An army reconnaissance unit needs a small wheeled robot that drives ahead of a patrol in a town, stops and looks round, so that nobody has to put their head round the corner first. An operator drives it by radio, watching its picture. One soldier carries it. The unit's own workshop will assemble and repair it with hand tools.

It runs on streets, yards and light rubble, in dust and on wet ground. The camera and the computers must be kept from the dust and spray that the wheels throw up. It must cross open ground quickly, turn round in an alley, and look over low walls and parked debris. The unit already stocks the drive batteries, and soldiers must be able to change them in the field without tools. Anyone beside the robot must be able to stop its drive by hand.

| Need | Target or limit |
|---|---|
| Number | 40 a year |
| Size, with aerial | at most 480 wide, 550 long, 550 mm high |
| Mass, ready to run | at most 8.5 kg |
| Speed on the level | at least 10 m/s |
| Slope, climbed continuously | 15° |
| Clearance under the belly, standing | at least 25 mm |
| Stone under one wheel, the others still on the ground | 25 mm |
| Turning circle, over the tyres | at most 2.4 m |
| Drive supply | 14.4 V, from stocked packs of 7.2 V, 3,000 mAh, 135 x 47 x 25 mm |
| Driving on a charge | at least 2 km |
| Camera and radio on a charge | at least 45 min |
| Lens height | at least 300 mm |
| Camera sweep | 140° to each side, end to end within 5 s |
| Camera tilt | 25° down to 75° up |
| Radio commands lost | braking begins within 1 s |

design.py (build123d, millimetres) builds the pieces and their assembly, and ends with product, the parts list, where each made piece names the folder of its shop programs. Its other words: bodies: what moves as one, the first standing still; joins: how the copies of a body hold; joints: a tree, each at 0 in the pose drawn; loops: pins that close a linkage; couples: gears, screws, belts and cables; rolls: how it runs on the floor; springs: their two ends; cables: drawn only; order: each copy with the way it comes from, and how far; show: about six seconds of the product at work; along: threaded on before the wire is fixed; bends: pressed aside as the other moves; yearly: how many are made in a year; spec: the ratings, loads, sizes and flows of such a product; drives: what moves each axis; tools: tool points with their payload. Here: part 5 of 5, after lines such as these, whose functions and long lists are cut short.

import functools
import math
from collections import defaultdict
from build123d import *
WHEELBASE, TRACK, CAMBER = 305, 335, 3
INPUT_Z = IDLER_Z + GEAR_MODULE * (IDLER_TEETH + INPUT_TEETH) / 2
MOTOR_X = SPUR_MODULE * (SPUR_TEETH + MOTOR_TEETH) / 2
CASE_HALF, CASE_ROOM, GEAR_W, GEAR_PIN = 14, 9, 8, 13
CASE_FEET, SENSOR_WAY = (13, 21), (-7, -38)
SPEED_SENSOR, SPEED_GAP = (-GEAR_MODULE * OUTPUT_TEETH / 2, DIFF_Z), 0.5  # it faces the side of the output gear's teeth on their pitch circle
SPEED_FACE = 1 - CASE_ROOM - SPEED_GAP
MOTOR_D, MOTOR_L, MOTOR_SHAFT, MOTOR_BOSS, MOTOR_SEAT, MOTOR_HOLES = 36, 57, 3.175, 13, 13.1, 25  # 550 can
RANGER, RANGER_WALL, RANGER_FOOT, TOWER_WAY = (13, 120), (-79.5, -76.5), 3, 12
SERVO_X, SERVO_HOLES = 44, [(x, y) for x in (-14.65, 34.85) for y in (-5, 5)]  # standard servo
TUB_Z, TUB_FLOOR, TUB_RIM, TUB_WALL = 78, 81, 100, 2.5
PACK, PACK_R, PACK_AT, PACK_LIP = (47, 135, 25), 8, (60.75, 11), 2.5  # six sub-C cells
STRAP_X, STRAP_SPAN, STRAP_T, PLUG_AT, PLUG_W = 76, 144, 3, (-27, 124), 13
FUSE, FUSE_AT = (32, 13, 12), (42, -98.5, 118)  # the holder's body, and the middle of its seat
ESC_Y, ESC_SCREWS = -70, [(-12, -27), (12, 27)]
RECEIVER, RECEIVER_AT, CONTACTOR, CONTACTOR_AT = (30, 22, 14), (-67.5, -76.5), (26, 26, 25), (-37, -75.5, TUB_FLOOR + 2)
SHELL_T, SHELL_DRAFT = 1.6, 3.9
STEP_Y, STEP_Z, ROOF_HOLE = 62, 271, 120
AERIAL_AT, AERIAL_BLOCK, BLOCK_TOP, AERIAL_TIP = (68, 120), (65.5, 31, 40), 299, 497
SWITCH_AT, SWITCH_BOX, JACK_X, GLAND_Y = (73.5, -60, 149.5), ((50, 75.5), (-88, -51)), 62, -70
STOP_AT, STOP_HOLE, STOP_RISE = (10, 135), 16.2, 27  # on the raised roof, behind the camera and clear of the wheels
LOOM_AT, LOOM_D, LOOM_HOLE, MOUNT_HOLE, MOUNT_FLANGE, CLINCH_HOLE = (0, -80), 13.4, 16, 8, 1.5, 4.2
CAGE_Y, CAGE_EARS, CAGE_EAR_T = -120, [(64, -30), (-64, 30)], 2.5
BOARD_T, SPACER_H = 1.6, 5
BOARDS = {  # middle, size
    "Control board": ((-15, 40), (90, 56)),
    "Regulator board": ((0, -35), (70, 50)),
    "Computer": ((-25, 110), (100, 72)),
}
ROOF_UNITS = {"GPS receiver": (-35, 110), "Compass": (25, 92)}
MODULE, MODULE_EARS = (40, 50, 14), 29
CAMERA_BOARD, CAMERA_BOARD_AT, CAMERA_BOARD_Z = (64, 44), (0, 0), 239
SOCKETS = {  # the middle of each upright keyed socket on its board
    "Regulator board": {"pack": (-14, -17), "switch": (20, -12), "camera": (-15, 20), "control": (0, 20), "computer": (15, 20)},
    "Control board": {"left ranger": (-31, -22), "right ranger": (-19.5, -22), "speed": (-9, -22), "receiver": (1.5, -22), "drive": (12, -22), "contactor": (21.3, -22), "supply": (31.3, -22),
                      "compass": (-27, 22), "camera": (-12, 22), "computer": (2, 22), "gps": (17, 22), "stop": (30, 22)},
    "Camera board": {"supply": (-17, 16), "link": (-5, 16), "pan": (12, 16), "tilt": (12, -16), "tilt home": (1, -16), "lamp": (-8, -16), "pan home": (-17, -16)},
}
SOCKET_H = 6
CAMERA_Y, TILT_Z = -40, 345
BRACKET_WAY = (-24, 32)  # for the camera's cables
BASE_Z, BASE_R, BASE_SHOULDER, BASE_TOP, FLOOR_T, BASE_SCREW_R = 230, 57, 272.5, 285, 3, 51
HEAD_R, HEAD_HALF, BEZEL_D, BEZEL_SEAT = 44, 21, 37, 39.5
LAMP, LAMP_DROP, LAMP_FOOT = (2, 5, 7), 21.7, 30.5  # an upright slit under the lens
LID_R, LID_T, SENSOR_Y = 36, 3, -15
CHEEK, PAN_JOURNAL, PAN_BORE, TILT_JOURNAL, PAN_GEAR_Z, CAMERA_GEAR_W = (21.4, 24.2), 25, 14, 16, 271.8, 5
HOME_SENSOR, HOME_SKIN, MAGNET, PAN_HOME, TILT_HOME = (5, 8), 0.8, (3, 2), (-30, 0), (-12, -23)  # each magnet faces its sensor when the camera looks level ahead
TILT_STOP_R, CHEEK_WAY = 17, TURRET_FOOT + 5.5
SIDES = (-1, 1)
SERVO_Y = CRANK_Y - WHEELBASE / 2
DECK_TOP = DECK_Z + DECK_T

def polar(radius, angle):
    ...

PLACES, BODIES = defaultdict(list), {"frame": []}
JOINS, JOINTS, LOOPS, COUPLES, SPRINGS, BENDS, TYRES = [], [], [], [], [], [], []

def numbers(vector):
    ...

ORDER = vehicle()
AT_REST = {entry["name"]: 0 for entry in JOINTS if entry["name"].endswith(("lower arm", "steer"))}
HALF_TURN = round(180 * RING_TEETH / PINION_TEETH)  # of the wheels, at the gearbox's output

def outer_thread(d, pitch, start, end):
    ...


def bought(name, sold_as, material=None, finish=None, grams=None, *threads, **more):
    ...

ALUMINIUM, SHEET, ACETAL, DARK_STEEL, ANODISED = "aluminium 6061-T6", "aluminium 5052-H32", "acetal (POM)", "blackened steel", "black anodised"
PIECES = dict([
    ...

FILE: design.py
    bought("Pin 2.5x24", "hardened dowel pin 2.5 m6 x 24, steel, ISO 8734", "bearing steel", "steel", 0.92),
    bought("Pin 3x12", "ISO2338 3x12"),
    bought("Pin 3x24", "ISO2338 3x24"),
    bought("Spring pin 2x10", "slotted spring pin ISO 8752 2 x 10, heavy duty, 2.82 kN", "spring steel", DARK_STEEL, 0.15, flexible=True),
    bought("Spring pin 2x12", "slotted spring pin ISO 8752 2 x 12, heavy duty, 2.82 kN", "spring steel", DARK_STEEL, 0.18, flexible=True),
    bought("Spring pin 2x14", "slotted spring pin ISO 8752 2 x 14, heavy duty, 2.82 kN", "spring steel", DARK_STEEL, 0.21, flexible=True),
    bought("Spring pin 2x16", "slotted spring pin ISO 8752 2 x 16, heavy duty, 2.82 kN", "spring steel", DARK_STEEL, 0.236, flexible=True),
    bought("Set screw M3x4", "ISO4026 M3x4"),
    bought("Cap screw M2x8", "ISO4762 M2x8"),
    bought("Cap screw M3x8", "ISO4762 M3x8"),
    bought("Cap screw M3x45", "ISO4762 M3x45"),
    bought("Countersunk screw M3x8", "ISO10642 M3x8"),
    bought("Button screw M3x6", "ISO7380 M3x6"),
    bought("Button screw M3x10", "ISO7380 M3x10"),
    bought("Button screw M3x25", "ISO7380 M3x25"),
    bought("Button screw M4x10", "ISO7380 M4x10"),
    bought("Screw 2.2x6.5", "TAPPING 2.2x6.5"),
    bought("Screw 2.2x13", "TAPPING 2.2x13"),
    bought("Screw 2.9x9.5", "TAPPING 2.9x9.5", None, DARK_STEEL),
    bought("Screw 2.9x13", "TAPPING 2.9x13", None, DARK_STEEL),
    bought("Screw 2.9x16", "TAPPING 2.9x16", None, DARK_STEEL),
    bought("Screw 2.9x22", "TAPPING 2.9x22", None, DARK_STEEL),
    bought("Countersunk screw 3x12", "countersunk thread-forming screw for plastics 3 x 12", "steel", DARK_STEEL, 0.6, outer_thread(3, -1.35, -1.6, -12)),
])


def cable(d, colour, *corners, bend=9):
    """Straight runs and round bends through corners, which lie on the frame unless they begin with another body's name."""
    bodies = [corner[0] if isinstance(corner[0], str) else "frame" for corner in corners]
    points = [Vector(corner[-3:]) for corner in corners]
    runs = [b - a for a, b in zip(points, points[1:])]
    ways = [run.normalized() for run in runs]
    room = [run.length * (0.95 if k in (0, len(runs) - 1) else 0.49) for k, run in enumerate(runs)]
    through = [(bodies[0], points[0], ways[0])]
    for k in range(1, len(runs)):
        reach = min(max(4 * d, bend) * math.tan(math.radians(ways[k - 1].get_angle(ways[k])) / 2), room[k - 1], room[k])
        through += [(bodies[k], points[k] - ways[k - 1] * reach, ways[k - 1]), (bodies[k], points[k] + ways[k] * reach, ways[k])]
    through.append((bodies[-1], points[-1], ways[-1]))
    return {"d": d, "finish": f"{colour} rubber", "through": [[body, numbers(at), numbers(way)] for body, at, way in through]}


def riser(x, y, foot, height):
    return [(x, y, foot), (x, y, height)]


def socket(board, name, height, aside=0, plug=SOCKET_H):
    """From a board's socket straight up to a height."""
    (x, y), seat = (BOARDS[board][0], DECK_TOP + SPACER_H) if board in BOARDS else ((0, CAMERA_Y), CAMERA_BOARD_Z)
    u, v = SOCKETS[board][name]
    return riser(x + u + aside, y + v, seat + BOARD_T + plug, height)


def header(x, height):
    """From the computer's pin header straight up to a height."""
    return riser(x, BOARDS["Computer"][0][1] - 31.5, DECK_TOP + SPACER_H + 10, height)


def grommet_way(x, y, top, bottom):
    return riser(LOOM_AT[0] + x, LOOM_AT[1] + y, top, bottom)


def bracket_way(x, y, bottom):
    return riser(BRACKET_WAY[0] + x, CAMERA_Y + BRACKET_WAY[1] + y, bottom, UNDER_COIL)


def pan_coil(radius, first, x, y):
    """Two to three loose turns under the pan gear, from the eighth of a turn given as first, which wind and unwind as the turret pans; then up the hollow journal."""
    last = 25 + round((radius - 12) / 4)
    turns = [(u, CAMERA_Y + v, COIL_FOOT + COIL_PITCH * k / 8) for k in range(first, last + 1) for u, v in [polar(radius * 1.08, 45 * k)]]
    return [*turns, (x, CAMERA_Y + y, turns[-1][2] + 1), ("turret", x, CAMERA_Y + y, CHEEK_WAY)]


def head_way(y):
    """Out through the right cheek, up under the cover, and in through the tilt journal."""
    return [("turret", 35, CAMERA_Y + y, CHEEK_WAY), ("turret", 35, CAMERA_Y + y, TILT_Z)]


def drive_leads(side):
    (plug_y, plug_z), pack_end, top = PLUG_AT, PACK_AT[1] + PACK[1] / 2, TUB_FLOOR + 16
    (fuse_x, fuse_y, _), half = FUSE_AT, FUSE[0] / 2
    inner, outer = (side * (STRAP_X + 3 * k) for k in SIDES)
    minus, over = (side * 19, ESC_Y - 14), 131
    end = riser(*minus, over, top) if side > 0 else riser(CONTACTOR_AT[0] - 6, minus[1], over, CONTACTOR_TOP)
    leads = [cable(LEAD_D, "black", (inner, plug_y - 12, plug_z), (inner, plug_y - 20, plug_z), (inner, ESC_Y, over), (side * 62, minus[1], over), *end),
             cable(LEAD_D, "red", (outer, plug_y - 12, plug_z), (outer, fuse_y, plug_z), (side * (fuse_x + half), fuse_y, plug_z)),
             cable(LEAD_D, "red", (side * (fuse_x - half), fuse_y, plug_z), (side * 8, fuse_y, plug_z), *riser(side * 8, ESC_Y - 18.5, 108, top))]
    if side < 0:
        leads.append(cable(LEAD_D, "black", *riser(CONTACTOR_AT[0] + 6, CONTACTOR_AT[1] + 7, CONTACTOR_TOP, plug_z), *riser(*minus, plug_z, top)))
    for colour, k in (("black", -1), ("red", 1)):
        cell, pole = side * (PACK_AT[0] - 4 + 3 * k), side * (STRAP_X + 3 * k)
        terminal = (side * MOTOR_X, CASE_HALF - MOTOR_L - 6, INPUT_Z + 12 * k)
        rise = riser(side * 19, ESC_Y + 9.5 - 2.5 * k, top, terminal[2])
        leads += [cable(LEAD_D, colour, (cell, pack_end, 95), (cell, pack_end + 14, 95), (pole, pack_end + 14, plug_z), (pole, plug_y + 18, plug_z)),
                  cable(MOTOR_LEAD_D, colour, *rise, (terminal[0], rise[1][1], terminal[2]), terminal)]
    return leads


def switch_cores():
    """In the switch box: fused plus to the switch and the charging socket, switched plus back, and minus to the socket."""
    (x, y, z), mouth = SWITCH_AT, SWITCH_BOX[0][0] + 4
    tag, tail = x - 13.9, SWITCH_BOX[1][0] + 13
    return [*[cable(1.2, colour, (mouth, GLAND_Y + 1, z + lift), (mouth + 2.5, GLAND_Y + 1, z + lift), (mouth + 1.5, y, z + drop), (tag, y, z + drop)) for colour, lift, drop in (("red", -0.8, -4.7), ("orange", 0.8, 0))],
            *[cable(1.2, colour, (mouth, GLAND_Y - 1, z + lift), (JACK_X, GLAND_Y - 1, z + lift), (JACK_X, tail, z + lift)) for colour, lift in (("red", -0.8), ("black", 0.8))]]


LEAD_D, MOTOR_LEAD_D, CONTACTOR_TOP = 4.5, 3.6, CONTACTOR_AT[2] + CONTACTOR[2]
OVER_CONTACTOR = CONTACTOR_TOP + 6
UNDER_COIL, COIL_FOOT, COIL_PITCH = 253, 256.5, 2.8
RANGER_TAIL = RANGER_WALL[0] + 20 - WHEELBASE / 2
WINDINGS = (("blue", -1), ("yellow", 1))  # a twin lead to each of a stepper's two windings
SENSOR_CORES = (("black", -1), ("red", 0), ("white", 1))  # ground, supply and signal of a home sensor

# Drive rail, 14.4 V, 31 A rated and 58 A when the slipper gives: the two packs in the tub, each through its 90 A plug and a 60 A fuse to the speed
#   controller, which links them in series; the 80 A contactor breaks that series in the left pack's minus lead. Silicone leads of 4 mm2, and 2.5 mm2
#   to each motor. The controller's limit is set to 60 A, and it reports volts and amperes to the control board. That holds the mean current to 31 A,
#   which the motors bear, and shuts the throttle when current flows for 0.3 s with the speed sensor still, so that the slipper stays cool.
# Servo rail, 6 V 3 A, behind the contactor: from the speed controller to the receiver, which feeds the steering servo and passes either the
#   control board's pulses or the operator's override to servo and speed controller.
# Electronics pack, 7.2 V 3 A: through the 5 A fuse on the regulator board and the toggle switch to two 5 V 3 A converters. The control board reads
#   its level and warns the operator. With the switch off, a NiMH charger in the switch box's socket charges it in place, through the same fuse.
#   The first converter feeds the computer (1.2 A), and by USB the radio, modem (0.4 A each) and camera module (0.3 A).
#   The second feeds the control board (0.2 A, with both rangers, speed sensor, GPS receiver and compass), the contactor's coil (0.36 A) and the camera
#   board, whose two double bridges run the pan and tilt steppers (0.5 A each), and whose controller reads both home sensors and lights the lamp.
# Stop: the red button and the control board's relay lie in series with the contactor's coil. The button or the toggle switch cuts motors and servo at once;
#   after half a second without commands the speed controller brakes, and then the relay drops. Only the operator's command closes it again.
# The four cables to the shell lie in loops, so that it lifts far enough for a hand to unplug them.
# Cables under the covers
CABLES = [
    *drive_leads(-1), *drive_leads(1),
    *[cable(1.2, colour, (SERVO_X - 10.1, SERVO_Y, z + 14), (26, SERVO_Y, z + 14), (26, -94, z), (x, -94, z), *riser(x, -84, z, TUB_FLOOR + RECEIVER[2]))
      for colour, x, z in (("black", -58.7, 104.7), ("red", -60, 106), ("white", -61.3, 107.3))],  # servo
    cable(2, "black", *riser(-19, RECEIVER_AT[1], TUB_FLOOR + 16, OVER_CONTACTOR), *riser(-58, RECEIVER_AT[1], OVER_CONTACTOR, TUB_FLOOR + RECEIVER[2])),  # speed controller to receiver
    cable(4, "red", (-PACK[1] / 2, CAGE_Y, DECK_TOP + 12), *riser(-80, CAGE_Y, DECK_TOP + 12, 210), (-30, -105, 213), *socket("Regulator board", "pack", 213)[::-1]),
    cable(5, "black", *socket("Regulator board", "switch", 209), *grommet_way(3.6, 0, 209, SWITCH_AT[2]), (24, GLAND_Y, SWITCH_AT[2]), (SWITCH_BOX[0][0] + 4, GLAND_Y, SWITCH_AT[2])),
    *switch_cores(),
    cable(2.5, "red", *socket("Regulator board", "control", 206), *socket("Control board", "supply", 206)[::-1]),
    cable(3, "red", *socket("Regulator board", "computer", 211), *header(-47, 211)[::-1]),
    cable(2.5, "red", *socket("Regulator board", "camera", 206), (-26, -10, 216), bracket_way(-2, -2, 216)[1], *socket("Camera board", "supply", UNDER_COIL)[::-1]),
    cable(2.5, "black", *socket("Control board", "left ranger", 198), (-30, 6, 198), (-25, -68, 198), *grommet_way(-5.2, 0, 198, 142), (-RANGER[0], -115, RANGER[1]), (-RANGER[0], RANGER_TAIL, RANGER[1])),
    cable(2.5, "black", *socket("Control board", "right ranger", 201), (-21, -60, 201), *grommet_way(-3.6, -3.7, 201, 138), (RANGER[0], -115, RANGER[1]), (RANGER[0], RANGER_TAIL, RANGER[1])),
    cable(2, "black", *socket("Control board", "speed", 194), (-8, -2, 194), *grommet_way(0, 5.4, 194, 126), *riser(*SENSOR_WAY, 126, 70), (SPEED_SENSOR[0], SENSOR_WAY[1], SPEED_SENSOR[1]),
          (SPEED_SENSOR[0], SPEED_FACE - 14, SPEED_SENSOR[1])),
    cable(2.5, "black", *socket("Control board", "receiver", 200), *grommet_way(-3.6, 3.7, 200, 146), *riser(-58, -71, 146, TUB_FLOOR + RECEIVER[2])),
    cable(2, "black", *socket("Control board", "drive", 203), *grommet_way(0, -5.4, 203, 128), *riser(0, ESC_Y - 18.5, 112, TUB_FLOOR + 16)),
    cable(2.5, "blue", *socket("Control board", "contactor", 199), (6, -30, 199), *grommet_way(-1.6, 0, 199, 136), *riser(CONTACTOR_AT[0] - 6, CONTACTOR_AT[1] + 4, 136, CONTACTOR_TOP)),
    cable(2, "grey", *socket("Control board", "computer", 200), *header(-44, 200)[::-1]),
    cable(2.5, "grey", *socket("Control board", "gps", 226), (-4, 80, 226), (-4, 148, 226), (-35, 148, 226), *riser(*ROOF_UNITS["GPS receiver"], 226, STEP_Z - SHELL_T - 13)),
    cable(2.5, "grey", *socket("Control board", "compass", 220), (-42, 140, 220), (-14, 140, 220), (-14, 92, 220), *riser(*ROOF_UNITS["Compass"], 220, STEP_Z - SHELL_T - 9)),
    *[cable(1.5, "blue", *socket("Control board", "stop", 214 + k, k), (36 + k, 80, 214 + k), (36 + k, 152 + k, 214 + k), *riser(STOP_AT[0] - 4.4, STOP_AT[1] + 6.65 * k, 214 + k, STEP_Z - 34)) for k in SIDES],
    cable(2, "grey", *socket("Control board", "camera", 215), *bracket_way(0, 3, 215), *socket("Camera board", "link", UNDER_COIL)[::-1]),
    cable(3, "black", *header(-26, 211), *riser(45, 100, 211, DECK_TOP + MODULE[2])),  # radio
    cable(3, "black", *header(-20, 204), *riser(45, 55, 204, DECK_TOP + MODULE[2])),  # modem
    cable(2.5, "brown", *riser(62, 125, DECK_TOP + MODULE[2], 212), (46, 76, 216), (74, 76, 232), *riser(*AERIAL_AT, 240, BLOCK_TOP - 13.5)),  # aerial
    cable(2, "black", *header(-36, 218), bracket_way(3, -1, 218)[0], (BRACKET_WAY[0] + 3, CAMERA_Y + BRACKET_WAY[1] - 1, COIL_FOOT + 1.5), *pan_coil(20.3, 4, 1.5, -1.2), *head_way(-1.2),
          ("head", 0, CAMERA_Y - 1.2, TILT_Z), ("head", 0, CAMERA_Y + SENSOR_Y, TILT_Z), bend=16),  # camera module
    *[cable(1, colour, *socket("Camera board", "lamp", UNDER_COIL, k, 0), *pan_coil(12.6 + 0.6 * k, 7, 1.5, 1.3 + 0.6 * k), *head_way(1.3 + 0.6 * k), ("head", 6, CAMERA_Y + 1.3 + 0.6 * k, TILT_Z),
            ("head", 0, CAMERA_Y + 1.3, TILT_Z - LAMP_DROP + 1.25 * k), ("head", 0, CAMERA_Y + 4 - LAMP_FOOT, TILT_Z - LAMP_DROP + 1.25 * k), bend=12) for colour, k in (("black", -1), ("green", 1))],
    *[cable(1.5, colour, *socket("Camera board", "tilt", UNDER_COIL, 2 * k), *pan_coil(15.5 + 0.85 * k, 8, -1.5, 0.9 * k), ("turret", -28, CAMERA_Y + 0.9 * k, CHEEK_WAY), ("turret", -36, CAMERA_Y + 0.9 * k, 299.3), bend=14)
      for colour, k in WINDINGS],
    *[cable(0.7, colour, *socket("Camera board", "tilt home", UNDER_COIL, 2.5 * k), *pan_coil(18.3 + 0.65 * k, 7, 1.5 + 0.75 * k, -3.6), ("turret", 36, CAMERA_Y - 3.6 + 0.75 * k, CHEEK_WAY),
            *[("turret", x, CAMERA_Y + TILT_HOME[0] + 0.75 * k, TILT_Z + TILT_HOME[1]) for x in (37, CHEEK[0] + HOME_SKIN + HOME_SENSOR[1])], bend=14) for colour, k in SENSOR_CORES],
    *[cable(0.7, colour, *socket("Camera board", "pan home", UNDER_COIL, 2.5 * k), *riser(PAN_HOME[0] + k, CAMERA_Y + PAN_HOME[1], UNDER_COIL, BASE_TOP - HOME_SKIN - HOME_SENSOR[1])) for colour, k in SENSOR_CORES],
    *[cable(1.5, colour, *socket("Camera board", "pan", UNDER_COIL + k, -2 * k), (40, CAMERA_Y + 26, UNDER_COIL + k), (49, CAMERA_Y + 13, 260 + k), (51, CAMERA_Y + 6, 260 + k)) for colour, k in WINDINGS],
]

product = {
    "name": "Four-wheel camera scout robot",
    "yearly": 40,
    "pieces": PIECES,
    "bodies": BODIES,
    "joins": JOINS,
    "joints": JOINTS,
    "loops": LOOPS,
    "couples": COUPLES,
    "springs": SPRINGS,
    "bends": BENDS,
    "rolls": {"along": [0, -1, 0], "wheels": TYRES, "driven_by": TYRES[0][0]},
    "drives": [
        {"joint": "drive", "by": ["Motor-1", "Motor shaft-1"], "rated": 0.7, "peak": 1.5, "speed": 28900},
        {"joint": "steer", "by": ["Servo-1", "Servo output-1"], "rated": 0.7, "peak": 2, "speed": 300},
        {"joint": "pan", "by": ["Stepper-2", "Stepper shaft-2"], "rated": 0.028, "peak": 0.04, "speed": 80},
        {"joint": "tilt", "by": ["Stepper-1", "Stepper shaft-1"], "rated": 0.02, "peak": 0.028, "speed": 150},
    ],
    "tools": [{"on": "Camera module-1", "at": [0, CAMERA_Y - BEZEL_SEAT, TILT_Z], "payload_kg": 0}],
    "cables": CABLES,
    "order": ORDER,
    "show": [
        {"move": {**AT_REST, "drive": HALF_TURN, "pan": 50}, "seconds": 1.3},
        {"move": {**AT_REST, "drive": HALF_TURN, "steer": 27, "pan": -120, "tilt": 25}, "seconds": 1.3},
        {"move": {**AT_REST, "drive": HALF_TURN, "steer": -27, "pan": 120, "tilt": 70}, "seconds": 1.7},
        {"move": {**AT_REST, "drive": HALF_TURN, "pan": 40, "tilt": 10}, "seconds": 0.8},
        {"move": {**AT_REST, "drive": 3 * HALF_TURN, "pan": 0, "tilt": 0}, "seconds": 1.7},
    ],
    "spec": {"grams": 7000, "volts": 14.4, "size": [427, 486, AERIAL_TIP]},
}
